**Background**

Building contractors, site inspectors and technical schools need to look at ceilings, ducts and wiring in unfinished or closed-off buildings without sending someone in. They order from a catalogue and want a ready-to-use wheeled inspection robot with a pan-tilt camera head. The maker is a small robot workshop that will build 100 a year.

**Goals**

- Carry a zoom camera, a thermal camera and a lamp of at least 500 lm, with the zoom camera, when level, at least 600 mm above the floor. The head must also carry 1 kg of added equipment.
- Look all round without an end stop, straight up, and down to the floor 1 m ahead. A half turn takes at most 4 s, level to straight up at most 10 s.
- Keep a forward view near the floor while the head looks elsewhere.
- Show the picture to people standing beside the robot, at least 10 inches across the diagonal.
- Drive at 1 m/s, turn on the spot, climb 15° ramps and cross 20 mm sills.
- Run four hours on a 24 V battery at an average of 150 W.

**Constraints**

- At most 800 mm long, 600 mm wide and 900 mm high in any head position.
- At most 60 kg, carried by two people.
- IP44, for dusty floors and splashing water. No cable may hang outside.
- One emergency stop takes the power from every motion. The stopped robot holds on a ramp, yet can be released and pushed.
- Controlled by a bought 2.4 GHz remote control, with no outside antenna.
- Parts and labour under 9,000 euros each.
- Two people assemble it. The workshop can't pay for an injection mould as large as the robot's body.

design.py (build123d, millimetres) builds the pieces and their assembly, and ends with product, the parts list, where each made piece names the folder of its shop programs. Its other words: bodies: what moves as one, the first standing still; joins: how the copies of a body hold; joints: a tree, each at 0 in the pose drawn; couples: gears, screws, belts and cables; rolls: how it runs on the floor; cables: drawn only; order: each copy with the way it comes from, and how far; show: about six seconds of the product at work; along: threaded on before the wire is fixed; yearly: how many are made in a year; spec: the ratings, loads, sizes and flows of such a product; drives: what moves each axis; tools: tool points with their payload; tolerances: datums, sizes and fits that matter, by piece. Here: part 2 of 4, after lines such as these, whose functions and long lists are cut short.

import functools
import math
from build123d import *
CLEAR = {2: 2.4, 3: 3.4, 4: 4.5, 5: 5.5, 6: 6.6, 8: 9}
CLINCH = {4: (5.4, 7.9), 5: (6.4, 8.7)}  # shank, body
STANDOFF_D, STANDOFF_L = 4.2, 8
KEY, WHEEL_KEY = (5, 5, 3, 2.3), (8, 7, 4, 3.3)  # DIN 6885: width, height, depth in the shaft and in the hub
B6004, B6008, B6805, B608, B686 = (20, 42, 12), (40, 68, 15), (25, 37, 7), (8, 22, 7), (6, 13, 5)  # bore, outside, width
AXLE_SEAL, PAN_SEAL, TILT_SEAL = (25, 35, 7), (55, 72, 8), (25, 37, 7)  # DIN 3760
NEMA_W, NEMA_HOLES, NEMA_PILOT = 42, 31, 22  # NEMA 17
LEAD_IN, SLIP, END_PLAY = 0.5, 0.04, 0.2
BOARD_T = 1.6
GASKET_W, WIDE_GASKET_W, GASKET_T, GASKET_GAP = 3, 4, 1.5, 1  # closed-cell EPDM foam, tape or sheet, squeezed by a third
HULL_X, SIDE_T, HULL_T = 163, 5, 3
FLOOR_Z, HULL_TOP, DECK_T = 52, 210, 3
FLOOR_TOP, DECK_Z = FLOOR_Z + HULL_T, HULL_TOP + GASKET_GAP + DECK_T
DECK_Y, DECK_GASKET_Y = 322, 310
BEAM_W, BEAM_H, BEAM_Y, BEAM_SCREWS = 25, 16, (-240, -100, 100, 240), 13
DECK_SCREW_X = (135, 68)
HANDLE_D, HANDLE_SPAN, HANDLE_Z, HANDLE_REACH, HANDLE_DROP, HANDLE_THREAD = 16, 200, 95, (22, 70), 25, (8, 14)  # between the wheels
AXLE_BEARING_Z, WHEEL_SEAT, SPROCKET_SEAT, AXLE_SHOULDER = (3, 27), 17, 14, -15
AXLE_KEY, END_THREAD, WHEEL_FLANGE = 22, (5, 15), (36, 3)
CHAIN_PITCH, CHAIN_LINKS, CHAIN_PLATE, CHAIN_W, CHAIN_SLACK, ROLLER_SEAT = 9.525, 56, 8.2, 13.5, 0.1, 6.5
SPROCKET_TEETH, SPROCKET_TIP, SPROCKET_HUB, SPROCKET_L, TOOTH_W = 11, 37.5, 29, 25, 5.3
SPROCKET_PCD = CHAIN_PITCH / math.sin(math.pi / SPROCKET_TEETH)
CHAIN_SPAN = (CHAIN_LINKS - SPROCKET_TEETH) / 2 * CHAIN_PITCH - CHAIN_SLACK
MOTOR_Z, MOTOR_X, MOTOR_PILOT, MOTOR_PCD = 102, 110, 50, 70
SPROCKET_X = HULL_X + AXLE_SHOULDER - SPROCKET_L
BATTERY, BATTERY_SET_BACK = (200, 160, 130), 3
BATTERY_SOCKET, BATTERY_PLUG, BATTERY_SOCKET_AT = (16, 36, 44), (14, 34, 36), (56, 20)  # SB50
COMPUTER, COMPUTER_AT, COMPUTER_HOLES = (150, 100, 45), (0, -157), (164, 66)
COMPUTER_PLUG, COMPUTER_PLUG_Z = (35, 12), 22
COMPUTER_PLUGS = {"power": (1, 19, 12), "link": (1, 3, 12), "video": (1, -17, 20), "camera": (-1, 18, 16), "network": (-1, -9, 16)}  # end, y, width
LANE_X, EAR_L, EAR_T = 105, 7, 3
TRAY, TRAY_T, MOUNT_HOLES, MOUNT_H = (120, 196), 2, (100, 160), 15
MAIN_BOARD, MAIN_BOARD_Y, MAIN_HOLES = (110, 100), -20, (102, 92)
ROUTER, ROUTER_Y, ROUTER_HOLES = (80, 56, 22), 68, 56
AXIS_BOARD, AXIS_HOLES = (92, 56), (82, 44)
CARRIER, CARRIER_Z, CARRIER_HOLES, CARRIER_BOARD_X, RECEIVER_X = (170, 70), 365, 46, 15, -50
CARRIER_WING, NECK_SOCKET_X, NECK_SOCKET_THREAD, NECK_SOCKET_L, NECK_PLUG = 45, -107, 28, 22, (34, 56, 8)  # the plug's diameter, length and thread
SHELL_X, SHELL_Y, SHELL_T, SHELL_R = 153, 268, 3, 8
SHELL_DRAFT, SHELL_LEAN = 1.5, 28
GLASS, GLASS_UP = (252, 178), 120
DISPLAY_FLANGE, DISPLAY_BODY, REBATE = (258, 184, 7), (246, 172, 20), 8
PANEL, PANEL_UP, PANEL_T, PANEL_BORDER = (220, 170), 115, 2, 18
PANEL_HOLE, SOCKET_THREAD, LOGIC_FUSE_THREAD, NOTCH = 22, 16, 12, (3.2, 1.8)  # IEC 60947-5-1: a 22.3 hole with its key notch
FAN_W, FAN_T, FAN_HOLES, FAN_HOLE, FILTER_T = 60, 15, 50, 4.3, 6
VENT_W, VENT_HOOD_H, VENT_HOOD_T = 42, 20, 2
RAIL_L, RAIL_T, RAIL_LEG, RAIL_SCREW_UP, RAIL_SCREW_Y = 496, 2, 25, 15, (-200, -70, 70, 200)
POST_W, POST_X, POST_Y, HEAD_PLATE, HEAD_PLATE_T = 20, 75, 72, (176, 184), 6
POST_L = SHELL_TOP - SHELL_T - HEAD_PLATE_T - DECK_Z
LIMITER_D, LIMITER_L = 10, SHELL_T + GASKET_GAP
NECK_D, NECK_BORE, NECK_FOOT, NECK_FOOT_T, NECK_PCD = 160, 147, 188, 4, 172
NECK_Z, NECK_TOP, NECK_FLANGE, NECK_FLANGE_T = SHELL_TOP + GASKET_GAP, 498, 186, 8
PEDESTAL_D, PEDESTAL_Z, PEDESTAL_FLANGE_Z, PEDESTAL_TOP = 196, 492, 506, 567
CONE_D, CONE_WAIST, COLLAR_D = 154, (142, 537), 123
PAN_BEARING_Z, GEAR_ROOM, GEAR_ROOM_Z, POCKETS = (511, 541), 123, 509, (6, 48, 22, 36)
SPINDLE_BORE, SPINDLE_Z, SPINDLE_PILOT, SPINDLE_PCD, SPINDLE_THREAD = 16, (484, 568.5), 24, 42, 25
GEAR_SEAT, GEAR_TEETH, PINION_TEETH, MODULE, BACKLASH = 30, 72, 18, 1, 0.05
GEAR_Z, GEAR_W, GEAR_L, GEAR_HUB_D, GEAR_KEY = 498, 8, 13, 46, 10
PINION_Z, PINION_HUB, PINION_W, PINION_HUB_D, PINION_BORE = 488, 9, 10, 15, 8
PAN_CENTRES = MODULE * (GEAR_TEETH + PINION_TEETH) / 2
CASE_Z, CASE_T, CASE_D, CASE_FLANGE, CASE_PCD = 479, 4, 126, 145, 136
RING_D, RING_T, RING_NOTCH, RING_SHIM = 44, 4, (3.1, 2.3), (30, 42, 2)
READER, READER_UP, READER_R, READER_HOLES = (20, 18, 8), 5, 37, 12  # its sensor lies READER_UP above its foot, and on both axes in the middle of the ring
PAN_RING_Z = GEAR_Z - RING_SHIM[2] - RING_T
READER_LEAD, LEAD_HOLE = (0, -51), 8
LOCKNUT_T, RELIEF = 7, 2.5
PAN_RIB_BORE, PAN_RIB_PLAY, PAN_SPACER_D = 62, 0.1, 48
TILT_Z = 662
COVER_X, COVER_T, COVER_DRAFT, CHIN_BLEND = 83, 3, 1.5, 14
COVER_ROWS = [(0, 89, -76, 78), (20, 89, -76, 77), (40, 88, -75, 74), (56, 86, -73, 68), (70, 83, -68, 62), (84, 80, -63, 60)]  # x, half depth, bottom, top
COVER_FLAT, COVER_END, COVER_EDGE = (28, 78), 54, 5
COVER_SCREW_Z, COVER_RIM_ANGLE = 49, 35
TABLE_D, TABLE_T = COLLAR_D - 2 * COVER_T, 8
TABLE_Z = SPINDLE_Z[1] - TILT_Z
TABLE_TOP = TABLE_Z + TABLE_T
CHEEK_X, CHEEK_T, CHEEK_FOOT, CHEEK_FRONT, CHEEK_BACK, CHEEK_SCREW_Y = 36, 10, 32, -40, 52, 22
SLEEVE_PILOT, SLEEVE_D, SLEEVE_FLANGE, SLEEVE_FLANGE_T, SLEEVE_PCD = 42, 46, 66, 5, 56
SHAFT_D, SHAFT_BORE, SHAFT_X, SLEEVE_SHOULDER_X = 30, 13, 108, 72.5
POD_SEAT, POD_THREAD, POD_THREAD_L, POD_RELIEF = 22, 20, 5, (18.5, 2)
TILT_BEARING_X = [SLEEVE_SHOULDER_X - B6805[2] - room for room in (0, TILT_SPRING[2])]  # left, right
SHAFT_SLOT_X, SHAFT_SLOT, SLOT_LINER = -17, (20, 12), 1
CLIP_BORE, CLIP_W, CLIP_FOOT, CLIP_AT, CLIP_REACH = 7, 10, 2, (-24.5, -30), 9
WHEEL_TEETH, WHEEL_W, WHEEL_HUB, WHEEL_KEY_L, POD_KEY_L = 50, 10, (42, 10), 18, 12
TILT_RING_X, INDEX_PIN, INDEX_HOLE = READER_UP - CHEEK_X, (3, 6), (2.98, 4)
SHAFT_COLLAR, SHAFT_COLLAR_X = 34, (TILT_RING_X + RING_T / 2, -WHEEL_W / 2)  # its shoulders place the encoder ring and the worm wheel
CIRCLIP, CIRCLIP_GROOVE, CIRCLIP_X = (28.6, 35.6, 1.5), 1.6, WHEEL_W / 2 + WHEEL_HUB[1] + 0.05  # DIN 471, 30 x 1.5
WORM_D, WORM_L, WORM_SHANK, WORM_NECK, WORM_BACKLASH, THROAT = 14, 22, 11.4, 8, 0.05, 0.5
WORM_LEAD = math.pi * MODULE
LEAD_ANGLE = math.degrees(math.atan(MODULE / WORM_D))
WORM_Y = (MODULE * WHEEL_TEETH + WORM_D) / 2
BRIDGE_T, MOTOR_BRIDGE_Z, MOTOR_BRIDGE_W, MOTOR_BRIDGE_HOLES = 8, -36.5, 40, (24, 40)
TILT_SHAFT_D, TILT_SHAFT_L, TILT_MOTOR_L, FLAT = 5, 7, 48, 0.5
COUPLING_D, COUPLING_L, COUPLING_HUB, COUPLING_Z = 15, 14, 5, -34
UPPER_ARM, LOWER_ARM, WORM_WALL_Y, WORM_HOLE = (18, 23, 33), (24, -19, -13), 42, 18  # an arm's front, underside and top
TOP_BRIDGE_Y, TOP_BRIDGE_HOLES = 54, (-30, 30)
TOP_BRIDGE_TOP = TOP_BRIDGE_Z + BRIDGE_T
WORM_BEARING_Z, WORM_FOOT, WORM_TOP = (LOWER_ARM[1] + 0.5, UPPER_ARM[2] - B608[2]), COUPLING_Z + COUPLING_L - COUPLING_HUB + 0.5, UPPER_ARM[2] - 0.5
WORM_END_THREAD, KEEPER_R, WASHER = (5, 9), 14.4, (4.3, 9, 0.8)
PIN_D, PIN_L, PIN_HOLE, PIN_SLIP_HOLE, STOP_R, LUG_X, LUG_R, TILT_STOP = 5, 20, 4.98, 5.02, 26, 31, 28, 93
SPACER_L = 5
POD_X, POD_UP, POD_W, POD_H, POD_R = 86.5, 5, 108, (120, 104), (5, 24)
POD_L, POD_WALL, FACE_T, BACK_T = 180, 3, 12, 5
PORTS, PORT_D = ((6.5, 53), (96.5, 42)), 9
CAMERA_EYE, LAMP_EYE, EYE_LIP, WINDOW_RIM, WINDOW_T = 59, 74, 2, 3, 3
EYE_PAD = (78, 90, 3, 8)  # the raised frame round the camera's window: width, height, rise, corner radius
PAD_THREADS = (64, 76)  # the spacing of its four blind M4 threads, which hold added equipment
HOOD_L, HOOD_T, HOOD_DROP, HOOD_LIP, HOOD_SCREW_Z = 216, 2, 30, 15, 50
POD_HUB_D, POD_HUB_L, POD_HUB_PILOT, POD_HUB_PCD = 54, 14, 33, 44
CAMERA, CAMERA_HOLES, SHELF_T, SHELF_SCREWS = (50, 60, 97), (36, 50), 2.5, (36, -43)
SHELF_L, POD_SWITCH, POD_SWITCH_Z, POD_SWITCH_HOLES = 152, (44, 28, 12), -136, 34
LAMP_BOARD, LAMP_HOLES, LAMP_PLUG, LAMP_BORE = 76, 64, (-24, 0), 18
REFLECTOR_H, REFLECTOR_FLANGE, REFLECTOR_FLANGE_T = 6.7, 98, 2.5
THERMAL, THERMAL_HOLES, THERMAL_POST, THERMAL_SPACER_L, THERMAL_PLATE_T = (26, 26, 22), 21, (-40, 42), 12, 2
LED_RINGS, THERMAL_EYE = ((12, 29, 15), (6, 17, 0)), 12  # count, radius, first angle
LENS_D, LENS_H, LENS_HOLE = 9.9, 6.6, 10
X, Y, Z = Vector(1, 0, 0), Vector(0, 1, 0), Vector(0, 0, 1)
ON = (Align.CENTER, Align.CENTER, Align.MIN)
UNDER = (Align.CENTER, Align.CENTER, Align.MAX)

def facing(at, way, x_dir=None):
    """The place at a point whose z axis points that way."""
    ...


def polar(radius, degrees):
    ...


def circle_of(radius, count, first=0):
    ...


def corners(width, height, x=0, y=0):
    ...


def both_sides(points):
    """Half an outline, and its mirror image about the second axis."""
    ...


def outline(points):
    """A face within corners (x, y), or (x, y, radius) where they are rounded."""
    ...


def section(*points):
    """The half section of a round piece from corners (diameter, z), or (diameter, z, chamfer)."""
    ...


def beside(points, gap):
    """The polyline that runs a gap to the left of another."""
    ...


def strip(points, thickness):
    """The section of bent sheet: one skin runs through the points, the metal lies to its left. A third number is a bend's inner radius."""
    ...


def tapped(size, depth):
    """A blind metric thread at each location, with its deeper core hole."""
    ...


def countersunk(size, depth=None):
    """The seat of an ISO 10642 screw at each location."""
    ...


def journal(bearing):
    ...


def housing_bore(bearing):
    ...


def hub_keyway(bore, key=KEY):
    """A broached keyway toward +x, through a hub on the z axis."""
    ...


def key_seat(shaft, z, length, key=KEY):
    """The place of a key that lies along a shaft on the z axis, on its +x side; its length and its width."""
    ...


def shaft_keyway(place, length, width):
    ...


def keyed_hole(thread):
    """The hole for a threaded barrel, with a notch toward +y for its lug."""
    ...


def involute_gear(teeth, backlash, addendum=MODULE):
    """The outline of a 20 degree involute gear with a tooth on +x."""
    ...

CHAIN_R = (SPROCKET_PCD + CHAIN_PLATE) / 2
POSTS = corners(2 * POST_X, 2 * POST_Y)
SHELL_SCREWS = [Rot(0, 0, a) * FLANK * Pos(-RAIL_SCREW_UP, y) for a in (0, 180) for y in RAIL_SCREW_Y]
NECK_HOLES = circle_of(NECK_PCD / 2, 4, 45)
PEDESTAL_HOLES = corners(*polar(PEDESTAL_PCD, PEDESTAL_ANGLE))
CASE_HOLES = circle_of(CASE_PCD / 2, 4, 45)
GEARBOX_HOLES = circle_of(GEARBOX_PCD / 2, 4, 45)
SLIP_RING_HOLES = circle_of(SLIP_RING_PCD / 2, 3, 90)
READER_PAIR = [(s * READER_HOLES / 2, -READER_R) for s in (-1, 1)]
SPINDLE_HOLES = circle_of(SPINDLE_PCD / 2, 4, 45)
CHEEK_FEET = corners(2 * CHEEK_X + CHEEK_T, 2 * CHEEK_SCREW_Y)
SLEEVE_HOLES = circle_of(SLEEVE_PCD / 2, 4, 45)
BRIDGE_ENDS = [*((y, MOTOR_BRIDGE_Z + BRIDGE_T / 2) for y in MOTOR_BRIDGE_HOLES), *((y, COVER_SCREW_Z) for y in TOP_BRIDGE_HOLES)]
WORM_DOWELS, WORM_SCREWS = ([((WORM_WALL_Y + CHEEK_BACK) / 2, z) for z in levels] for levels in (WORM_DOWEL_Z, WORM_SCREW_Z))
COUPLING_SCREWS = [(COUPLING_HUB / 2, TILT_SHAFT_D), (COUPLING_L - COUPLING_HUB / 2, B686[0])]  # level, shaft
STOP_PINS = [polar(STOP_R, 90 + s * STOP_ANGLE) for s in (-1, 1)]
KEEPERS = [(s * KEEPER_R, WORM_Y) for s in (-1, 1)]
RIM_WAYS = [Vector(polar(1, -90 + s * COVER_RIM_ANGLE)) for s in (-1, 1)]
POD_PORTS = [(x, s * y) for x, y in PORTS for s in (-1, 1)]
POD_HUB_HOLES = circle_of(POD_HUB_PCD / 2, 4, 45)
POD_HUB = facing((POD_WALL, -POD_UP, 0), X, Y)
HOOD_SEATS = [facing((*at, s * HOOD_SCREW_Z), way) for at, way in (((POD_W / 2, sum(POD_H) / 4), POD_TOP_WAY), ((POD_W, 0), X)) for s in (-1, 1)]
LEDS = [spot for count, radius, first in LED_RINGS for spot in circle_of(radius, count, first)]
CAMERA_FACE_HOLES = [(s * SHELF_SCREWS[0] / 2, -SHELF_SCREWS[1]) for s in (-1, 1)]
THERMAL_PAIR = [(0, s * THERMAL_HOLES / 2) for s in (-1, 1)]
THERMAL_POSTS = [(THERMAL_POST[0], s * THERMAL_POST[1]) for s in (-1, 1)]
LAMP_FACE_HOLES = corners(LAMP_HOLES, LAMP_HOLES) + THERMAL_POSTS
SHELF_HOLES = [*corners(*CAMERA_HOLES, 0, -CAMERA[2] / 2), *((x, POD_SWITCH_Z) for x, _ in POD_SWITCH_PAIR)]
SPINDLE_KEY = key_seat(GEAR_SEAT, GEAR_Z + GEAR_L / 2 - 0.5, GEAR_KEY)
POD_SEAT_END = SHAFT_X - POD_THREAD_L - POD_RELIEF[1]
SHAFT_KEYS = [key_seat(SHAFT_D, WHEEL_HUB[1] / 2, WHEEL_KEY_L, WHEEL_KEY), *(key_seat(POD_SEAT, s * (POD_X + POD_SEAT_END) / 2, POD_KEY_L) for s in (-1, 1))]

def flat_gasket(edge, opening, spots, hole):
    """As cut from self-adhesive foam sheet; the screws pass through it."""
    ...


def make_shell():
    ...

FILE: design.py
def make_shell_rail():
    """The right one, in place. Its upright leg leans as the shell does."""
    heel = Vector(SHELL_X - SHELL_T / math.cos(math.radians(SHELL_DRAFT)), DECK_Z)
    line = [heel - X * RAIL_LEG, heel, heel + Vector(polar(RAIL_LEG, 90 + SHELL_DRAFT))]
    with BuildPart() as rail:
        extrude(Plane.XZ * strip([(p.X, p.Y) for p in line], RAIL_T), RAIL_L / 2, both=True)
        with Locations(*((DECK_SCREW_X[0], y, DECK_Z) for y in BEAM_Y)):
            Hole(CLEAR[5] / 2, 2 * RAIL_T)
        with Locations(*SHELL_SCREWS[: len(RAIL_SCREW_Y)]):
            Hole(CLINCH[4][0] / 2, 10)
    return rail.part


def make_post():
    with BuildPart() as post:
        Box(POST_W, POST_W, POST_L, align=ON)
        with Locations(facing((0, 0, 0), -Z), (0, 0, POST_L)):
            tapped(6, 16)
        with Locations(*(facing((0, 0, CARRIER_Z - DECK_Z + s * CARRIER_HOLES / 2), Y) for s in (-1, 1))):
            Hole(4 / 2)
    return post.part


def make_head_plate():
    with BuildPart() as plate:
        with BuildSketch():
            RectangleRounded(*HEAD_PLATE, 6)
        extrude(amount=HEAD_PLATE_T)
        Hole(NECK_BORE / 2)
        with Locations(*NECK_HOLES):
            Hole(5 / 2)
        with Locations(*((*p, HEAD_PLATE_T) for p in POSTS)):
            countersunk(6)
    return plate.part


def make_electronics_tray():
    with BuildPart() as tray:
        with BuildSketch():
            RectangleRounded(*TRAY, 5)
        extrude(amount=TRAY_T)
        for spots, size in ((corners(*MOUNT_HOLES), CLEAR[4]), (corners(*MAIN_HOLES, 0, MAIN_BOARD_Y), STANDOFF_D), ([(s * ROUTER_HOLES / 2, ROUTER_Y) for s in (-1, 1)], CLEAR[3])):
            with Locations(*spots):
                Hole(size / 2)
    return tray.part


def make_board_carrier():
    """Its wing holds the neck's socket behind the side lid."""
    with BuildPart() as carrier:
        with BuildSketch():
            with Locations((-CARRIER_WING / 2, 0)):
                RectangleRounded(CARRIER[0] + CARRIER_WING, CARRIER[1], 5)
            with Locations((NECK_SOCKET_X, 0)):
                add(keyed_hole(NECK_SOCKET_THREAD), mode=Mode.SUBTRACT)
        extrude(amount=TRAY_T)
        for spots, size in ((corners(2 * POST_X, CARRIER_HOLES), CLEAR[4]), (corners(*AXIS_HOLES, CARRIER_BOARD_X), STANDOFF_D)):
            with Locations(*spots):
                Hole(size / 2)
    return carrier.part


def bare_board(size, holes, radius, others=()):
    with BuildPart() as board:
        with BuildSketch():
            RectangleRounded(*size, radius)
        extrude(amount=BOARD_T)
        for spots, hole in ((corners(*holes), 3.2), *others):
            with Locations(*spots):
                Hole(hole / 2)
    return board.part


def make_main_board():
    return bare_board(MAIN_BOARD, MAIN_HOLES, 3)


def make_axis_board():
    return bare_board(AXIS_BOARD, AXIS_HOLES, 3)


def make_lamp_board():
    return bare_board((LAMP_BOARD, LAMP_BOARD), (LAMP_HOLES, LAMP_HOLES), 6, [([(0, 0)], LAMP_BORE)])


# ---- Neck and pan axis, at their heights above the floor
def make_neck():
    foot, under, flange = NECK_Z + NECK_FOOT_T, NECK_TOP - NECK_FLANGE_T, NECK_FLANGE - 0.1
    with BuildPart() as neck:
        revolve(section((NECK_BORE, NECK_Z, LEAD_IN), (NECK_FOOT, NECK_Z), (NECK_FOOT, foot), (NECK_D, foot), (NECK_D, under), (flange, under), (flange, NECK_TOP, LEAD_IN), (NECK_BORE, NECK_TOP, LEAD_IN)), Axis.Z)
        with Locations(*((*p, NECK_TOP) for p in NECK_HOLES)):  # the foot's screws pass through the top flange
            Hole(CLEAR[5] / 2)
            Hole(10.5 / 2, NECK_FLANGE_T + 1)
        with Locations(*((*p, NECK_TOP) for p in PEDESTAL_HOLES)):
            Hole(6 / 2, NECK_FLANGE_T + 1)
    return neck.part


def make_neck_gasket():
    return flat_gasket(Circle(NECK_FOOT / 2), Circle(NECK_BORE / 2), NECK_HOLES, LIMITER_D + 0.5)


def make_pedestal():
    bore, low, high, seal = housing_bore(B6008), PAN_BEARING_Z[0] + B6008[2] + PAN_RIB_PLAY, PAN_BEARING_Z[1], PEDESTAL_TOP - PAN_SEAL[2]
    count, radius, size, depth = POCKETS
    with BuildPart() as pedestal:
        revolve(section((NECK_FLANGE, PEDESTAL_Z, LEAD_IN), (PEDESTAL_D, PEDESTAL_Z, 1), (PEDESTAL_D, PEDESTAL_FLANGE_Z, 2), (CONE_D, PEDESTAL_FLANGE_Z), CONE_WAIST, (COLLAR_D, PEDESTAL_TOP),
                        (PAN_SEAL[1], PEDESTAL_TOP, LEAD_IN), (PAN_SEAL[1], seal), (bore, seal, LEAD_IN), (bore, high), (PAN_RIB_BORE, high), (PAN_RIB_BORE, low), (bore, low), (bore, GEAR_ROOM_Z, LEAD_IN),
                        (GEAR_ROOM, GEAR_ROOM_Z), (GEAR_ROOM, NECK_TOP, LEAD_IN), (NECK_FLANGE, NECK_TOP)), Axis.Z)
        fillet([e for e in pedestal.edges().filter_by(GeomType.CIRCLE) if abs(e.radius - CONE_WAIST[0] / 2) < 0.01], 200)
        with Locations(*PEDESTAL_HOLES):
            Hole(CLEAR[6] / 2, TILT_Z)
        with Locations(*(facing((*p, NECK_TOP), -Z) for p in CASE_HOLES)):
            tapped(4, 10)
        with Locations(*(facing((*p, GEAR_ROOM_Z), -Z) for p in circle_of(radius, count, 30))):
            Hole(size / 2, depth)
    return pedestal.part


def make_pan_spindle():
    (low, top), seat, land = SPINDLE_Z, GEAR_SEAT - SLIP, PAN_SEAL[0]
    nut, shoulder = PAN_RING_Z + 0.5, PAN_BEARING_Z[1] + B6008[2]
    with BuildPart() as spindle:
        revolve(section((SPINDLE_BORE, low, LEAD_IN), (SPINDLE_THREAD, low, 1), (SPINDLE_THREAD, nut - RELIEF), (SPINDLE_THREAD - 2.2, nut - RELIEF), (SPINDLE_THREAD - 2.2, nut), (seat, nut, LEAD_IN), (seat, PAN_BEARING_Z[0] + 0.5),
                        (journal(B6008), PAN_BEARING_Z[0] + 0.5, LEAD_IN), (journal(B6008), shoulder), (46, shoulder), (46, shoulder + 1), (land, shoulder + 1, 1), (land, top, LEAD_IN),
                        (SPINDLE_PILOT - SLIP, top), (SPINDLE_PILOT - SLIP, top + 4, LEAD_IN), (SPINDLE_BORE, top + 4, 1)), Axis.Z)
        with Locations(*((*p, top) for p in SPINDLE_HOLES)):
            tapped(4, 7.5)
        shaft_keyway(*SPINDLE_KEY)
    return spindle.part


def make_pan_spacer():
    """It carries the locknut's force (30 N m) from one inner ring to the other. Its collar centres it in the pedestal until the spindle comes."""
    low, high, bore, collar = PAN_BEARING_Z[0] + B6008[2], PAN_BEARING_Z[1], B6008[0] + 0.2, PAN_RIB_BORE - 1
    with BuildPart() as spacer:
        revolve(section((bore, low, LEAD_IN), (PAN_SPACER_D, low, 0.3), (PAN_SPACER_D, low + 5), (collar, low + 5, LEAD_IN), (collar, high - 5, LEAD_IN), (PAN_SPACER_D, high - 5), (PAN_SPACER_D, high, 0.3), (bore, high, LEAD_IN)), Axis.Z)
    return spacer.part


def make_pan_gear():
    with BuildPart() as gear:
        extrude(involute_gear(GEAR_TEETH, BACKLASH), GEAR_W)
        Cylinder(GEAR_HUB_D / 2, GEAR_L, align=ON)
        Hole(GEAR_SEAT / 2)
        chamfer([e for e in gear.edges().filter_by(GeomType.CIRCLE) if abs(e.radius - GEAR_SEAT / 2) < 0.01], LEAD_IN)
        hub_keyway(GEAR_SEAT)
    return gear.part


def make_pan_pinion():
    with BuildPart() as pinion:
        extrude(Pos(0, 0, PINION_HUB) * involute_gear(PINION_TEETH, BACKLASH), PINION_W)
        Cylinder(PINION_HUB_D / 2, PINION_HUB, align=ON)
        Hole(PINION_BORE / 2)
        chamfer([e for e in pinion.edges().filter_by(GeomType.CIRCLE) if abs(e.radius - PINION_BORE / 2) < 0.01], LEAD_IN)
        with Locations(facing((PINION_HUB_D / 2, 0, PINION_HUB / 2), X)):
            Hole(4 / 2, PINION_HUB_D / 2)
    return pinion.part


def make_pan_gear_case():
    floor, spigot, room = CASE_Z + CASE_T, GEAR_ROOM - 0.15, GEAR_ROOM - 4
    with BuildPart() as case:
        revolve(section((18, CASE_Z), (CASE_D, CASE_Z, LEAD_IN), (CASE_D, NECK_TOP - CASE_T), (CASE_FLANGE, NECK_TOP - CASE_T, LEAD_IN), (CASE_FLANGE, NECK_TOP, LEAD_IN), (spigot, NECK_TOP),
                        (spigot, NECK_TOP + 3, LEAD_IN), (room, NECK_TOP + 3), (room, floor), (18, floor)), Axis.Z)
        holes = [(CASE_HOLES, CLEAR[4]), ([(0, PAN_CENTRES)], NEMA_PILOT), ([(x, y + PAN_CENTRES) for x, y in GEARBOX_HOLES], 3.2), (READER_PAIR, CLEAR[3]), ([READER_LEAD], LEAD_HOLE), (SLIP_RING_HOLES, 3)]
        for spots, size in holes:
            with Locations(*((*p, CASE_Z) for p in spots)):
                Hole(size / 2)
    return case.part


# ---- Head, about the crossing of the axes
def make_turntable():
    with BuildPart() as table:
        revolve(section((SPINDLE_PILOT, TABLE_Z, LEAD_IN), (TABLE_D, TABLE_Z, LEAD_IN), (TABLE_D, TABLE_TOP, LEAD_IN), (SPINDLE_PILOT, TABLE_TOP, LEAD_IN)), Axis.Z)
        with Locations(*((*p, TABLE_TOP) for p in SPINDLE_HOLES)):
            countersunk(4)
        with Locations(*(facing((*p, TABLE_Z), -Z) for p in CHEEK_FEET)):
            countersunk(5)
        with Locations(*(facing(way * s * TABLE_D / 2 + Z * (TABLE_Z + TABLE_T / 2), way * s) for way in RIM_WAYS for s in (-1, 1))):
            tapped(3, 8)
    return table.part


def make_cheek():
    """x runs to the rear, y up."""
    top, knee = TOP_BRIDGE_TOP, MOTOR_BRIDGE_Z - 4
    with BuildPart() as cheek:
        extrude(outline([(-CHEEK_FOOT, TABLE_TOP), (CHEEK_FOOT, TABLE_TOP), (CHEEK_FOOT, knee - 18, 8), (CHEEK_BACK, knee, 8), (CHEEK_BACK, top, 8), (CHEEK_FRONT, top, 4), (CHEEK_FRONT, knee, 8), (-CHEEK_FOOT, knee - 18, 8)]), CHEEK_T)
        for spots, size in (([(0, 0)], SLEEVE_PILOT), (SLEEVE_HOLES, 4), (BRIDGE_ENDS + WORM_SCREWS, CLEAR[4]), (STOP_PINS, PIN_HOLE), (WORM_DOWELS, PIN_SLIP_HOLE), (READER_PAIR, CLEAR[3]), ([CLIP_AT], 3)):
            with Locations(*spots):
                Hole(size / 2)
        with Locations(*(facing((s * CHEEK_SCREW_Y, TABLE_TOP, CHEEK_T / 2), -Y) for s in (-1, 1))):
            tapped(5, 11)
        with Locations(*(facing((CHEEK_FRONT, s * AXIS_HOLES[1] / 2, CHEEK_T / 2), -X) for s in (-1, 1))):
            tapped(3, 8)
    return cheek.part


def bridge_ends(rows):
    return [facing((s * CHEEK_X, y, BRIDGE_T / 2), X * s) for s in (-1, 1) for y in rows]


def make_motor_bridge():
    with BuildPart() as bridge:
        with Locations((0, WORM_Y)):
            Box(2 * CHEEK_X, MOTOR_BRIDGE_W, BRIDGE_T, align=ON)
            Hole(NEMA_PILOT / 2)
            with GridLocations(NEMA_HOLES, NEMA_HOLES, 2, 2):
                Hole(CLEAR[3] / 2)
        with Locations(*bridge_ends(MOTOR_BRIDGE_HOLES)):
            tapped(4, 8)
    return bridge.part


def bracket_ends(spots):
    return [facing((s * CHEEK_X, y, z), X * s) for s in (-1, 1) for y, z in spots]


def make_worm_bracket():
    """Both of the worm's bearings, bored in line; two dowels in each end set the mesh and the cheeks. The upper bearing takes the thrust on a shoulder and two washers, the lower one floats."""
    (upper, ceiling, top), (lower, bottom, floor) = UPPER_ARM, LOWER_ARM
    with BuildPart() as bracket:
        channel = [(lower, bottom), (CHEEK_BACK, bottom), (CHEEK_BACK, top), (upper, top), (upper, ceiling), (WORM_WALL_Y, ceiling), (WORM_WALL_Y, floor), (lower, floor)]
        extrude(Plane.YZ * outline(channel), CHEEK_X, both=True)
        with Locations((0, WORM_Y, top)):
            Hole(housing_bore(B608) / 2, B608[2])
            Hole(WORM_HOLE / 2, top - ceiling + 1)
            Hole(housing_bore(B686) / 2)
        with Locations(*((*p, top) for p in KEEPERS)):
            Hole(4 / 2, top - ceiling + 1)
        with Locations(*bracket_ends(WORM_DOWELS)):
            Hole(PIN_HOLE / 2, PIN_L / 2 + 1)
        with Locations(*bracket_ends(WORM_SCREWS)):
            tapped(4, 8)
    return bracket.part


def make_top_bridge():
    """It ties the cheeks, and holds the covers."""
    with BuildPart() as bridge:
        Box(2 * CHEEK_X, 2 * TOP_BRIDGE_Y, BRIDGE_T, align=ON)
        with Locations(*bridge_ends(TOP_BRIDGE_HOLES), *(facing((0, s * TOP_BRIDGE_Y, BRIDGE_T / 2), Y * s) for s in (-1, 1))):
            tapped(4, 8)
    return bridge.part


def make_tilt_sleeve():
    """z runs outward from the pan axis. The bearing slides in it: against the shoulder on the left, against a wave spring on the right."""
    face, pilot, bore = CHEEK_X + CHEEK_T, SLEEVE_PILOT - SLIP, housing_bore(B6805)
    shoulder, seal = SLEEVE_SHOULDER_X, COVER_X - TILT_SEAL[2]
    with BuildPart() as sleeve:
        revolve(section((bore, face - 4, LEAD_IN), (pilot, face - 4, LEAD_IN), (pilot, face), (SLEEVE_FLANGE, face, LEAD_IN), (SLEEVE_FLANGE, face + SLEEVE_FLANGE_T, LEAD_IN), (SLEEVE_D, face + SLEEVE_FLANGE_T),
                        (SLEEVE_D, COVER_X, LEAD_IN), (TILT_SEAL[1], COVER_X, LEAD_IN), (TILT_SEAL[1], seal), (33, seal), (33, shoulder), (bore, shoulder)), Axis.Z)
        with Locations(*((*p, face) for p in SLEEVE_HOLES)):
            Hole(CLEAR[4] / 2)
    return sleeve.part


def make_tilt_shaft():
    """z runs along the tilt axis, x up, y forward. A nut draws each pod on to a shoulder; the worm wheel lies between the collar and a circlip, the encoder ring against the collar's other side."""
    seat, land, body, end, (relief, relief_w) = journal(B6805), B6805[0] - SLIP, SHAFT_D - SLIP, POD_SEAT - SLIP, POD_RELIEF
    left, right = ([(body, x - 1, LEAD_IN), (28, x - 1), (28, x), (seat, x), (seat, POD_X - 2), (land, POD_X - 1), (land, POD_X, 0.4), (end, POD_X), (end, POD_SEAT_END, LEAD_IN), (relief, POD_SEAT_END),
                    (relief, POD_SEAT_END + relief_w), (POD_THREAD, POD_SEAT_END + relief_w), (POD_THREAD, SHAFT_X, 0.7), (SHAFT_BORE, SHAFT_X, 1)] for x in TILT_BEARING_X)
    (ring_side, wheel_side), groove = SHAFT_COLLAR_X, (CIRCLIP_X, CIRCLIP_X + CIRCLIP_GROOVE)
    middle = [(body, ring_side), (SHAFT_COLLAR, ring_side, 0.3), (SHAFT_COLLAR, wheel_side, 0.3), (body, wheel_side), (body, groove[0]), *((CIRCLIP[0], z) for z in groove), (body, groove[1])]
    with BuildPart() as shaft:
        revolve(section(*middle, *right, *((d, -z, *rest) for d, z, *rest in reversed(left))), Axis.Z)
        for key in SHAFT_KEYS:
            shaft_keyway(*key)
        with BuildSketch(Plane((0, 0, SHAFT_SLOT_X), Z, Y)):
            SlotOverall(*SHAFT_SLOT)
        extrude(amount=SHAFT_D, mode=Mode.SUBTRACT)
        with Locations(facing((SHAFT_D / 2, 0, LUG_X), X)):
            Hole(PIN_HOLE / 2, SHAFT_D / 2)
        with Locations(facing((SHAFT_D / 2, 0, TILT_RING_X), X)):  # its pin clocks the ring, whose index passes the read head when the pods are level
            Hole(INDEX_HOLE[0] / 2, INDEX_HOLE[1])
    return shaft.part


def worm_blank():
    tip, end, (low, high) = WORM_D + 2 * MODULE, B686[0] - 0.02, WORM_BEARING_Z
    blank = section((0, WORM_FOOT), (end, WORM_FOOT, 0.3), (end, low - 1), (journal(B686), low), (journal(B686), low + B686[2]), (WORM_NECK, low + B686[2]), (WORM_NECK, -WORM_L / 2), (tip, -WORM_L / 2, 1), (tip, WORM_L / 2, 1),
                    (WORM_SHANK, WORM_L / 2), (WORM_SHANK, high, 0.3), (journal(B608), high), (journal(B608), WORM_TOP, LEAD_IN), (0, WORM_TOP))
    return blank.fillet_2d(1, [blank.vertices().sort_by_distance((WORM_NECK / 2, 0, -WORM_L / 2))[0]])


def worm_gap(radius):
    """Half the width of the worm's groove at that radius."""
    return (WORM_LEAD / 2 + WORM_BACKLASH) / 2 + (radius - WORM_D / 2) * math.tan(math.radians(20))


def make_worm():
    """One start, right-handed; the groove passes +x at z = 0. It runs in lithium grease with PTFE."""
    root, out = WORM_D / 2 - 1.25 * MODULE, WORM_D / 2 + 1.2 * MODULE
    with BuildLine() as path:
        Helix(WORM_LEAD, WORM_LEAD, WORM_D / 2)
    groove = Solid.sweep(Plane.XZ * outline([(root, -worm_gap(root)), (out, -worm_gap(out)), (out, worm_gap(out)), (root, worm_gap(root))]), path.wire(), is_frenet=True)
    with BuildPart() as worm:
        revolve(worm_blank(), Axis.Z)
        for turn in range(-4, 4):
            add(Pos(0, 0, turn * WORM_LEAD) * groove, mode=Mode.SUBTRACT)
        with Locations((0, B686[0] / 2 - FLAT, WORM_FOOT)):
            Box(B686[0], 2 * FLAT, COUPLING_HUB - 0.5, align=(Align.CENTER, Align.MIN, Align.MIN), mode=Mode.SUBTRACT)
        with Locations((0, 0, WORM_TOP)):
            tapped(*WORM_END_THREAD)
    return worm.part


@functools.cache
def cover_body(inset):
    """The head's skin, or what lies that far inside it: a crowned barrel with flats front and back, blended into a round collar."""
    rows = [*((-x, *rest) for x, *rest in reversed(COVER_ROWS[1:])), *COVER_ROWS]
    end = COVER_X - COVER_END * math.tan(math.radians(COVER_DRAFT))
    plan = beside([(0, -COVER_FLAT[1]), (COVER_FLAT[0], -COVER_FLAT[1]), (end, -COVER_END), (COVER_X, 0), (end, COVER_END), COVER_FLAT, (0, COVER_FLAT[1])], inset)[1:-1]
    with BuildPart() as body:
        for x, depth, bottom, top in rows:
            with BuildSketch(Plane.YZ.offset(x)):
                with Locations((0, (top + bottom) / 2)):
                    Ellipse(depth - inset, (top - bottom) / 2 - inset)
        loft()
        with Locations((0, 0, TABLE_Z - inset)):
            Cylinder(COLLAR_D / 2 - inset, 55, align=ON)
        fillet([e for e in body.edges() if e.bounding_box().max.Z < 0 and e.geom_type == GeomType.BSPLINE], CHIN_BLEND + inset)
        extrude(outline(both_sides([(*p, radius and radius - inset) for p, radius in zip(plan, (30, 6, 0, 6, 30))])), 100, both=True, mode=Mode.INTERSECT)
        flats = [f for f in body.faces() if abs(f.normal_at().Z) < 1e-6 and f.bounding_box().max.Z > 0]
        fillet([e for f in flats for e in f.edges() if e.geom_type != GeomType.LINE], COVER_EDGE - inset)
    return body.part


COVER_SEAT = Plane((0, -TOP_BRIDGE_Y, COVER_SCREW_Z), X, -Y)
COLLAR_SCREWS = [facing(way * COLLAR_D / 2 + Z * (TABLE_Z + TABLE_T / 2), way) for way in RIM_WAYS]


def cover_well():
    """The well for the cover's screw, as the mould's pin forms it."""
    with BuildPart() as well:
        revolve(section((0, 0), (CLEAR[4], 0), (CLEAR[4], COVER_T), (7.6, COVER_T), (8.8, 30), (0, 30)), Axis.Z)
    return COVER_SEAT * well.part


@functools.cache
def head_cover_moulding():
    with BuildPart() as room:
        add(cover_body(COVER_T))
        with Locations(COVER_SEAT):
            Cone(5.5, 6.2, 30, align=ON, mode=Mode.SUBTRACT)
        fillet([e for e in room.edges() if e.geom_type == GeomType.BSPLINE and e.distance_to(COVER_SEAT.origin) < 15 and e.length < 60], 0.8)
    with BuildPart() as cover:
        add(cover_body(0))
        add([room.part, cover_well()], mode=Mode.SUBTRACT)
        split(bisect_by=Plane.XZ.offset(GASKET_GAP / 2))
        with Locations(facing((0, 0, 0), X)):
            Hole(SLEEVE_D / 2 + GASKET_GAP)
    return cover.part

@functools.cache
def make_head_cover():
    """The front half; the rear one is the same piece. Foam tape seals the seam and the sleeves; the collar laps the turntable and drips clear of it."""
    with BuildPart() as cover:
        add(head_cover_moulding())
        with Locations(*COLLAR_SCREWS):
            Hole(CLEAR[3] / 2, 2 * COVER_T)
    return cover.part


# ---- Pods
def pod_outline(inset=0):
    line = [(0, 0), (0, -POD_H[0] / 2), (POD_W, -POD_H[1] / 2), (POD_W, POD_H[1] / 2), (0, POD_H[0] / 2), (0, 0)]
    return outline([(*p, radius - inset) for p, radius in zip(beside(line, inset)[1:-1], (*POD_R, *POD_R[::-1]))])


def pod_section():
    """The extruded section, with a screw port in each corner."""
    with BuildSketch() as room:
        add(pod_outline(POD_WALL))
        with Locations(*POD_PORTS):
            Circle(PORT_D / 2 + 0.8, mode=Mode.SUBTRACT)
        fillet([v for v in room.vertices() if min(math.dist((v.X, v.Y), p) for p in POD_PORTS) < PORT_D / 2 + 0.81], 1.5)
    return Face(pod_outline().outer_wire(), [room.sketch.faces().sort_by(SortBy.AREA)[-1].outer_wire()])


def make_pod_tube():
    with BuildPart() as tube:
        extrude(pod_section(), POD_L / 2, both=True)
        with Locations(*(facing((*p, s * POD_L / 2), Z * s) for p in POD_PORTS for s in (-1, 1))):
            tapped(3, 9)
        with Locations(POD_HUB):
            Hole(POD_HUB_PILOT / 2, 2 * POD_WALL)
            with Locations(*POD_HUB_HOLES):
                Hole(CLEAR[4] / 2, 2 * POD_WALL)
        with Locations(*HOOD_SEATS):
            Hole(3 / 2, 2 * POD_WALL)
    return tube.part


def make_pod_hub():
    pilot = POD_HUB_PILOT - 0.1
    with BuildPart() as hub:
        revolve(section((POD_SEAT, -POD_WALL, 0.3), (pilot, -POD_WALL, LEAD_IN), (pilot, 0), (POD_HUB_D, 0, LEAD_IN), (POD_HUB_D, POD_HUB_L, LEAD_IN), (POD_SEAT, POD_HUB_L, 0.3)), Axis.Z)
        with Locations(*POD_HUB_HOLES):
            Hole(4 / 2)
        hub_keyway(POD_SEAT)
    return hub.part


def pod_face(eye, holes, pad=None):
    """A pod's front plate, with a seat for its window and threads in its back."""
    with BuildPart() as face:
        extrude(pod_outline(), FACE_T)
        fillet(face.faces().sort_by(Axis.Z)[-1].edges(), 2)
        if pad:
            with BuildSketch(Pos(POD_W / 2, 0, FACE_T)):
                RectangleRounded(*pad[:2], pad[3])
            extrude(amount=pad[2])
            with Locations(*((*p, FACE_T + pad[2]) for p in corners(*PAD_THREADS, POD_W / 2))):
                tapped(4, 8)
        with Locations((POD_W / 2, 0)):
            Hole(eye / 2)
            Hole(eye / 2 + WINDOW_RIM + 0.2, FACE_T - EYE_LIP)
            with Locations(*holes):
                tapped(3, 7)
        with Locations(*((*p, FACE_T) for p in POD_PORTS)):
            CounterBoreHole(CLEAR[3] / 2, 3, 3.5)
    return face.part


def make_camera_face():
    return pod_face(CAMERA_EYE, CAMERA_FACE_HOLES, EYE_PAD)


def make_lamp_face():
    return pod_face(LAMP_EYE, LAMP_FACE_HOLES)


def make_pod_back():
    with BuildPart() as back:
        extrude(pod_outline(), BACK_T)
        with Locations(*POD_PORTS):
            Hole(CLEAR[3] / 2)
    return back.part


def make_sun_hood():
    """It stands on spacers over the pod's top and outer side."""
    _, eave, ridge, _ = beside([(POD_W, 0), (POD_W, POD_H[1] / 2), (0, POD_H[0] / 2), (0, 0)], -SPACER_L - HOOD_T)
    inner = -HOOD_T - 0.2
    top = ridge[1] + (inner - ridge[0]) * (eave[1] - ridge[1]) / (eave[0] - ridge[0])
    with BuildPart() as hood:
        extrude(strip([(eave[0], -HOOD_DROP), (*eave, POD_R[1] + SPACER_L), (inner, top), (inner, top - HOOD_LIP)], HOOD_T), HOOD_L / 2, both=True)
        fillet(hood.edges().filter_by(Axis.X).group_by(Axis.Y)[0], 30)
        with Locations(*(seat * Pos(0, 0, SPACER_L) for seat in HOOD_SEATS)):
            Hole(CLEAR[3] / 2, 2 * HOOD_T)
    return hood.part


def make_camera_shelf():
    """The origin is on the camera's axis, at the back of the face. Behind the camera it carries the pods' network switch."""
    under = -CAMERA[1] / 2
    with BuildPart() as shelf:
        extrude(Plane.ZY * strip([(-SHELF_L, under), (0, under), (0, SHELF_SCREWS[1] - 6)][::-1], SHELF_T), CAMERA[0] / 2, both=True)
        with Locations(*((s * SHELF_SCREWS[0] / 2, SHELF_SCREWS[1]) for s in (-1, 1))):
            Hole(CLEAR[3] / 2, 2 * SHELF_T)
        with Locations(*(facing((x, under, z), Y) for x, z in SHELF_HOLES)):
            Hole(CLEAR[3] / 2, 2 * SHELF_T)
    return shelf.part


def make_reflector():
    """It centres a lens on each LED. The lamp board's screws clamp its flange on the lamp face, with heat-conducting paste, so that the LEDs' heat goes into the pod."""
    size, step = LAMP_EYE + 2 * WINDOW_RIM, REFLECTOR_FLANGE_T
    with BuildPart() as reflector:
        revolve(section((LAMP_BORE, 0), (REFLECTOR_FLANGE, 0, 0.3), (REFLECTOR_FLANGE, step, 0.3), (size, step), (size, REFLECTOR_H, LEAD_IN), (LAMP_BORE, REFLECTOR_H)), Axis.Z)
        with Locations(*LEDS):
            Hole(LENS_HOLE / 2)
        with Locations(*corners(LAMP_HOLES, LAMP_HOLES)):
            Hole(CLEAR[3] / 2)
    return reflector.part


def make_thermal_plate():
    """It holds the thermal camera on two spacers, clear of the lamp, and shields it from the lamp board. The lamp's plug passes its window."""
    (x, y), nose = THERMAL_POST, THERMAL[0] / 2 + 4
    with BuildPart() as plate:
        with BuildSketch():
            add(outline([(x - 5, -y - 5, 4), (x + 8, -y - 5, 4), (nose, -nose, 4), (nose, nose, 4), (x + 8, y + 5, 4), (x - 5, y + 5, 4)]))
            with Locations(LAMP_PLUG):
                RectangleRounded(14, 16, 2, mode=Mode.SUBTRACT)
        extrude(amount=THERMAL_PLATE_T)
        for spots, size in (([(0, 0)], THERMAL_EYE + 0.4), (THERMAL_PAIR, CLEAR[2]), (THERMAL_POSTS, CLEAR[3])):
            with Locations(*spots):
                Hole(size / 2)
    return plate.part


# ---- Bought parts, to their catalogue sizes
HEADS = {
    "ISO4762": {2: (3.8, 2), 3: (5.5, 3), 4: (7, 4), 5: (8.5, 5), 6: (10, 6)},
    "ISO7380": {3: (5.7, 1.65), 4: (7.6, 2.2), 5: (9.5, 2.75), 6: (10.5, 3.3), 8: (14, 4.4)},
    "TAPPING": {2.9: (5.6, 2.2)},
}
NUTS = {4: (7, 3.2), 5: (8, 4.7), 8: (12, 3), 12: (17, 4), 16: (19, 3), 20: (27, 4), 22: (25, 3), 28: (33, 4)}  # across flats, height
NYLON_COLLARS = {4: (6.6, 5), 5: (7.5, 6.2)}


@functools.cache
def screw(kind, size, length):
    with BuildPart() as part:
        if kind == "ISO10642":
            top, shape = 0, [(size, -0.62 * size), (2.24 * size, 0)]
        elif kind == "ISO4026":
            top, shape = 0, [(size, 0)]
        else:
            head, top = HEADS[kind][size]
            shape = [(size, 0), (head, 0), *([(head, top, 0.1 * size)] if kind == "ISO4762" else [(head, 0.15 * top), (0.84 * head, 0.62 * top), (0.5 * head, top)])]
        revolve(section((0, -length), (size, -length, 0.12 * size), *shape, (0, top)), Axis.Z)
        with BuildSketch(Plane.XY.offset(top)):
            RegularPolygon({"ISO4762": 0.4, "ISO4026": 0.25}.get(kind, 0.31) * size, 6, major_radius=False)
        extrude(amount=-0.42 * size, mode=Mode.SUBTRACT)
    return part.part


def turned(*points):
    with BuildPart() as part:
        revolve(section(*points), Axis.Z)
    return part.part


@functools.cache
def ring(bore, outside, width):
    return turned((bore, 0), (outside, 0), (outside, width), (bore, width))


@functools.cache
def nut(size, nylon=False):
    with BuildPart() as part:
        with BuildSketch():
            RegularPolygon(NUTS[size][0] / 2, 6, major_radius=False)
            Circle(size / 2, mode=Mode.SUBTRACT)
        extrude(amount=NUTS[size][1])
        if nylon:
            add(ring(size, *NYLON_COLLARS[size]))
    return part.part


@functools.cache
def clinch_nut(size):
    shank, body = CLINCH[size]
    return turned((size, -0.9), (shank, -0.9), (shank, 0), (body, 0), (body, 2), (size, 2))


@functools.cache
def pin(size, length):
    return turned((0, 0), (size, 0, 0.3), (size, length, 0.4), (0, length))


@functools.cache
def parallel_key(length, size=KEY):
    with BuildPart() as key:
        with BuildSketch():
            SlotOverall(length, size[0])
        extrude(amount=size[1])
    return key.part


def circlip():
    # Its taper and its two lugs are left out
    with BuildPart() as clip:
        add(ring(*CIRCLIP))
        Box(CIRCLIP[1], 4, CIRCLIP[2], align=(Align.MAX, Align.CENTER, Align.MIN), mode=Mode.SUBTRACT)
    return clip.part


def carry_handle():
    """A bow, cranked down so that its grip lies under the fender's skirt; z runs outward, y up."""
    knee, reach = HANDLE_REACH
    with BuildPart() as handle:
        with BuildLine() as path:
            FilletPolyline(*both_sides([(HANDLE_SPAN / 2, 0, 0), (HANDLE_SPAN / 2, 0, knee), (HANDLE_SPAN / 2, -HANDLE_DROP, reach)]), radius=1.25 * HANDLE_D)
        with BuildSketch(Pos(HANDLE_SPAN / 2, 0)):
            Circle(HANDLE_D / 2)
        sweep(path=path.wire())
        with GridLocations(HANDLE_SPAN, 0, 2, 1):
            Hole(HANDLE_THREAD[0] / 2, HANDLE_THREAD[1])
    return handle.part


@functools.cache
def bearing_ring(bearing, outer):  # balls, cage and seals are part of the two rings
    bore, outside, width = bearing
    race = bore + 0.32 * (outside - bore)
    if outer:
        return turned((race + 0.08, 0), (outside, 0, 0.3), (outside, width, 0.3), (race + 0.08, width))
    return turned((bore, 0, 0.3), (race, 0), (race, width), (bore, width, 0.3))


@functools.cache
def lip_seal(bore, outside, width):
    return turned((bore + 2, 0), (outside, 0, 0.4), (outside, width, 0.4), (bore + 1, width), (bore, width / 2), (bore, width / 2 - 1))


def locknut():
    """DIN 981 KM5."""
    with BuildPart() as part:
        revolve(section((SPINDLE_THREAD, 0), (38, 0, 1.5), (38, LOCKNUT_T, 0.5), (SPINDLE_THREAD, LOCKNUT_T)), Axis.Z)
        with PolarLocations(19, 4):
            Box(4, 5, 3 * LOCKNUT_T, mode=Mode.SUBTRACT)
    return part.part


def chain():
    # The links, their pins and the slack are drawn as one taut band: side plates, as far in as they reach between two rollers, and the rollers' backs over the teeth
    inner = SPROCKET_PCD / 2 * math.cos(math.pi / SPROCKET_TEETH) - CHAIN_PLATE / 2
    with BuildPart() as part:
        for radius, width, mode in ((CHAIN_R, CHAIN_W, Mode.ADD), (SPROCKET_TIP / 2, TOOTH_W + 0.5, Mode.SUBTRACT), (inner, CHAIN_W, Mode.SUBTRACT)):
            with BuildSketch():
                with Locations((CHAIN_SPAN / 2, 0)):
                    SlotCenterToCenter(CHAIN_SPAN, 2 * radius)
            extrude(amount=width / 2, both=True, mode=mode)
    return part.part


def gearmotor():
    """The reducer's face is at z = 0; the motor, with brake and encoder, lies along +x."""
    with BuildPart() as unit:
        with BuildSketch():
            RectangleRounded(60, 60, 4)
        extrude(amount=-100)
        Cylinder(MOTOR_PILOT / 2, 3, align=ON)
        with Locations(facing((30, 0, -70), X)):
            Cylinder(26, 22, align=ON)
        with BuildSketch(Plane((52, 0, -70), Y, X)):
            RectangleRounded(60, 60, 8)
        extrude(amount=148)
        with Locations((180, 0, -70)):
            Box(24, 72, 24)
        Hole(9, 12)
        with PolarLocations(MOTOR_PCD / 2, 4, 45):
            Hole(5 / 2, 11)
    return unit.part


def gearmotor_shaft():
    shoulder = SPROCKET_X - MOTOR_X
    end = shoulder + SPROCKET_L - 0.5
    with BuildPart() as shaft:
        revolve(section((0, -11.9), (17.9, -11.9), (17.9, shoulder), (SPROCKET_SEAT - SLIP, shoulder), (SPROCKET_SEAT - SLIP, end, LEAD_IN), (0, end)), Axis.Z)
        place, length, _ = key_seat(SPROCKET_SEAT, shoulder + SPROCKET_L / 2, AXLE_KEY)
        add(place * parallel_key(length))
        with Locations((0, 0, end)):
            Hole(END_THREAD[0] / 2, END_THREAD[1])
    return shaft.part


GEARBOX_L, STEPPER_L = 38, 50


def stepper(geared):
    """NEMA 17, its face at z = 0; the geared one has a round gearbox in front."""
    with BuildPart() as unit:
        with BuildSketch(Plane.XY.offset(-GEARBOX_L * geared)) as stack:
            Rectangle(NEMA_W, NEMA_W)
            chamfer(stack.vertices(), 4)
        extrude(amount=-STEPPER_L if geared else -TILT_MOTOR_L)
        if geared:
            Cylinder(18, GEARBOX_L, align=UNDER)
        Cylinder((NEMA_PILOT - SLIP) / 2, 2, align=ON)
        Hole((PINION_BORE if geared else TILT_SHAFT_D) / 2 + 0.03, 20)
        with Locations(*(GEARBOX_HOLES if geared else corners(NEMA_HOLES, NEMA_HOLES))):
            Hole(3 / 2, 5.5)
    return unit.part


def stepper_shaft(size, length):
    with BuildPart() as shaft:
        revolve(section((0, -19.9), (size - 0.02, -19.9), (size - 0.02, length, 0.3), (0, length)), Axis.Z)
        with Locations((size / 2 - FLAT, 0, length)):
            Box(2, size, min(15, length - 2), align=(Align.MIN, Align.CENTER, Align.MAX), mode=Mode.SUBTRACT)
    return shaft.part


def coupling():
    # Its two hubs and the sliding disc between them are one piece
    with BuildPart() as unit:
        revolve(section((TILT_SHAFT_D, 0), (COUPLING_D, 0, 0.3), (COUPLING_D, COUPLING_L, 0.3), (B686[0], COUPLING_L), (B686[0], COUPLING_L - COUPLING_HUB), (0, COUPLING_L - COUPLING_HUB), (0, COUPLING_HUB), (TILT_SHAFT_D, COUPLING_HUB)), Axis.Z)
        with Locations(*(facing((0, COUPLING_D / 2, z), Y) for z, _ in COUPLING_SCREWS)):
            Hole(3 / 2, COUPLING_D / 2)
    return unit.part


def worm_wheel():
    # The teeth are throated, and hobbed to wrap the worm
    twist = math.degrees(WHEEL_W / 2 * math.tan(math.radians(LEAD_ANGLE)) / (MODULE * WHEEL_TEETH / 2))
    teeth = involute_gear(WHEEL_TEETH, BACKLASH, MODULE + THROAT)
    with BuildPart() as wheel:
        loft([Pos(0, 0, s * WHEEL_W / 2) * Rot(0, 0, 90 + s * twist) * teeth for s in (-1, 1)], ruled=True)
        Torus(WORM_Y, WORM_D / 2 - MODULE, mode=Mode.SUBTRACT)
        Cylinder(WHEEL_HUB[0] / 2, WHEEL_W / 2 + WHEEL_HUB[1], align=ON)
        Hole(SHAFT_D / 2)
        chamfer([e for e in wheel.edges().filter_by(GeomType.CIRCLE) if abs(e.radius - SHAFT_D / 2) < 0.01], LEAD_IN)
        hub_keyway(SHAFT_D, WHEEL_KEY)
        with Locations(facing((0, WHEEL_HUB[0] / 2, (WHEEL_W + WHEEL_HUB[1]) / 2), Y)):
            Hole(4 / 2, WHEEL_HUB[0] / 2)
    return wheel.part


def slot_grommet():
    """It lines the tilt shaft's slot down to the bore, with a lip on the shaft's skin; in the shaft's coordinates."""
    mouth, skin = Plane((0, 0, SHAFT_SLOT_X), Z, Y), SHAFT_COLLAR / 2
    with BuildPart() as liner:
        for grown, inside in ((2 * SLOT_LINER, 2 * skin), (0, SHAFT_BORE)):
            with BuildSketch(mouth) as oval:
                SlotOverall(*(v + grown for v in SHAFT_SLOT))
                SlotOverall(*(v - 2 * SLOT_LINER for v in SHAFT_SLOT), mode=Mode.SUBTRACT)
            add(extrude(oval.sketch, SHAFT_D, mode=Mode.PRIVATE) & Pos(0, 0, -SHAFT_X) * ring(inside, 2 * (skin + SLOT_LINER), 2 * SHAFT_X))
    return liner.part


def cable_clip():
    """A P-clip, its screw on the z axis; the cables pass along y."""
    outside = CLIP_BORE + 2
    with BuildPart() as clip:
        with BuildSketch(Plane.XZ):
            with Locations((-CLIP_REACH, outside / 2)):
                Circle(outside / 2)
            with Locations((-CLIP_REACH, 0)):
                Rectangle(CLIP_REACH + 4.5, CLIP_FOOT, align=(Align.MIN, Align.MIN))
            with Locations((-CLIP_REACH, outside / 2)):
                Circle(CLIP_BORE / 2, mode=Mode.SUBTRACT)
        extrude(amount=CLIP_W / 2, both=True)
        Hole(CLEAR[3] / 2)
    return clip.part


def slip_ring():
    with BuildPart() as unit:
        revolve(section((0, -28), (22, -28), (22, -2.4), (44.5, -2.4), (44.5, 0), (8, 0), (8, -15), (0, -15)), Axis.Z)
        with Locations(*SLIP_RING_HOLES):
            Hole(CLEAR[3] / 2)
    return unit.part


SLIP_RING_TOP = 18


def slip_ring_rotor():
    """With the rubber sleeve that grips the spindle's bore."""
    sleeve = SPINDLE_BORE + 0.6
    return turned((0, -14.9), (7.9, -14.9), (7.9, 8), (sleeve, 8), (sleeve, SLIP_RING_TOP, 1), (0, SLIP_RING_TOP))


def encoder_ring():
    """Its index lies opposite the notch in its bore."""
    with BuildPart() as unit:
        add(ring(GEAR_SEAT, RING_D, RING_T))
        Box(GEAR_SEAT / 2 + RING_NOTCH[1], RING_NOTCH[0], RING_T, align=(Align.MIN, Align.CENTER, Align.MIN), mode=Mode.SUBTRACT)
    return unit.part


def encoder_head():
    """It stands 1 off the ring; a window marks its sensor."""
    with BuildPart() as unit:
        with Locations((0, -RING_D / 2 - 1)):
            Box(*READER, align=(Align.CENTER, Align.MAX, Align.MIN))
            with Locations((0, 0, READER_UP)):
                Box(6, 0.4, RING_T / 2, mode=Mode.SUBTRACT)
        with Locations(*READER_PAIR):
            Hole(3 / 2)
    return unit.part


def cased_unit(size, holes, fins=0):
    """A box on a base plate with four screw holes, with cooling fins on top."""
    with BuildPart() as unit:
        with BuildSketch():
            RectangleRounded(*size[:2], 4)
        extrude(amount=size[2])
        Box(holes[0] + 10, holes[1] + 14, EAR_T, align=ON)
        with Locations(*corners(*holes)):
            Hole(CLEAR[4] / 2)
        with Locations((0, 0, size[2])), GridLocations(8, 0, fins, 1):
            Box(4, size[1], 8, align=UNDER, mode=Mode.SUBTRACT)
    return unit.part


def computer():
    # The plugs of its five leads stand on its two ends; they are drawn with it
    length, height = COMPUTER_PLUG
    with BuildPart() as unit:
        add(cased_unit(COMPUTER, COMPUTER_HOLES, 17))
        for end, y, width in COMPUTER_PLUGS.values():
            with Locations((end * (COMPUTER[0] + length) / 2, y, COMPUTER_PLUG_Z)):
                Box(length, width, height)
    return unit.part


def battery():
    # The socket on its right side opens upward; the plug is drawn in it
    (y, z), x = BATTERY_SOCKET_AT, (BATTERY[0] + BATTERY_SOCKET[0]) / 2
    with BuildPart() as unit:
        add(block(BATTERY, 6))
        with Locations((x, y, z)):
            Box(*BATTERY_SOCKET, align=ON)
        with Locations((x, y, z + BATTERY_SOCKET[2])):
            Box(*BATTERY_PLUG, align=ON)
    return unit.part


def eared_unit(size):
    """A block with a screw ear at each end; its terminals and fuses are on top."""
    span = size[1] + 2 * EAR_L
    with BuildPart() as unit:
        with BuildSketch():
            RectangleRounded(*size[:2], 4)
        extrude(amount=size[2])
        with BuildSketch():
            SlotCenterToCenter(span, 2 * EAR_L, rotation=90)
        extrude(amount=EAR_T)
        with GridLocations(0, span, 1, 2):
            Hole(CLEAR[4] / 2)
    return unit.part


def block(size, radius, holes=(), thread=3, depth=6):
    """A plain case, with threads in its underside."""
    with BuildPart() as unit:
        with BuildSketch():
            RectangleRounded(*size[:2], radius)
        extrude(amount=size[2])
        if holes:
            with Locations(*holes):
                Hole(thread / 2, depth)
    return unit.part


def rubber_mount():
    return turned((0, -6), (4, -6), (4, 0), (15, 0), (15, MOUNT_H), (4, MOUNT_H), (4, MOUNT_H - 6), (0, MOUNT_H - 6))


def grommet(bore, hole, wall):
    return turned((bore, -2), (hole + 2, -2, 0.8), (hole + 2, 0), (hole, 0), (hole, wall), (hole + 4, wall), (hole + 4, wall + 2, 1), (bore, wall + 2))


def panel_fitting(thread, length, *head):
    """A threaded barrel behind the panel, and a head in front of it."""
    # The seal that comes with it lies under the head, and is drawn as part of it
    return turned((0, -length), (thread, -length, 0.5), (thread, 0), *head)


def keyed_fitting(thread, length, *head):
    """The same, with a lug that stands in the notch of its hole."""
    with BuildPart() as unit:
        add(panel_fitting(thread, length, *head))
        Box(NOTCH[0] - 0.2, thread / 2 + NOTCH[1], PANEL_T - 0.2, align=(Align.CENTER, Align.MIN, Align.MAX))
    return unit.part


def brake_release():
    """A selector switch with a short lever."""
    with BuildPart() as unit:
        add(keyed_fitting(PANEL_HOLE, 38, (29, 0), (29, 6, 1), (21, 6), (21, 10), (0, 10)))
        Box(6, 20, 20, align=ON)
    return unit.part


def neck_plug():
    """Its ring screws on to the socket's nose. Its contacts and its key are left out."""
    size, length, depth = NECK_PLUG
    return turned((0, depth + 0.5), (NECK_SOCKET_THREAD, depth + 0.5), (NECK_SOCKET_THREAD, 0, LEAD_IN), (size, 0, 1), (size, 16, 1), (30, 16), (30, length - 14, 2), (22, length - 14), (22, length, 1), (0, length))


def display():
    with BuildPart() as unit:
        with BuildSketch():
            RectangleRounded(*DISPLAY_FLANGE[:2], 4)
        extrude(amount=DISPLAY_FLANGE[2])
        with BuildSketch():
            RectangleRounded(*DISPLAY_BODY[:2], 4)
        extrude(amount=-DISPLAY_BODY[2])
    return unit.part


def screen_gasket():
    """As cut; the bezel squeezes it by a third."""
    with BuildPart() as gasket:
        with BuildSketch():
            RectangleRounded(*DISPLAY_FLANGE[:2], 4)
            RectangleRounded(*GLASS, 4, mode=Mode.SUBTRACT)
        extrude(amount=GASKET_T)
    return gasket.part


def shell_gasket():
    """As laid on the deck, under the shell's foot and a little wider."""
    foot = make_shell().faces().sort_by(Axis.Z)[0].bounding_box().size
    with BuildPart() as gasket:
        with BuildSketch(Plane.XY.offset(DECK_Z)):
            RectangleRounded(foot.X + 1, foot.Y + 1, SHELL_R + 0.5)
            offset(amount=-WIDE_GASKET_W, mode=Mode.SUBTRACT)
        extrude(amount=GASKET_T)
    return gasket.part


def deck_gasket():
    """As laid on the hull's rim: along the side plates, and across the flanges of nose and tail."""
    with BuildPart() as gasket:
        with BuildSketch(Plane.XY.offset(HULL_TOP)):
            RectangleRounded(2 * HULL_X - SIDE_T + WIDE_GASKET_W, 2 * DECK_GASKET_Y, 2 * WIDE_GASKET_W)
            offset(amount=-WIDE_GASKET_W, mode=Mode.SUBTRACT)
        extrude(amount=GASKET_T)
    return gasket.part


@functools.cache
def seam_gasket(crown):
    """As laid on the front cover's seam: over the crown, or from the right sleeve down the collar."""
    seams = head_cover_moulding().faces().filter_by(Plane.XZ).filter_by_position(Axis.Y, -GASKET_GAP, 0)
    with BuildPart() as gasket:
        extrude(seams.sort_by(Axis.Z if crown else Axis.X)[-1], GASKET_T, dir=Y)
    return gasket.part


def vent_hood():
    """It stands over a vent's slots, and opens downward."""
    with BuildPart() as hood:
        add(block((FAN_W, FAN_W, VENT_HOOD_H), 4, corners(FAN_HOLES, FAN_HOLES), CLEAR[4], VENT_HOOD_H))
        with Locations((0, FAN_HOLES / 2)):
            Box(VENT_W, FAN_W, VENT_HOOD_H - VENT_HOOD_T, align=(Align.CENTER, Align.MAX, Align.MIN), mode=Mode.SUBTRACT)
    return hood.part


def lens():
    return turned((0, 2), (4.8, 2), (4.8, 0), (5.6, 0), (LENS_D, LENS_H - 1.5), (LENS_D, LENS_H), (0, LENS_H))
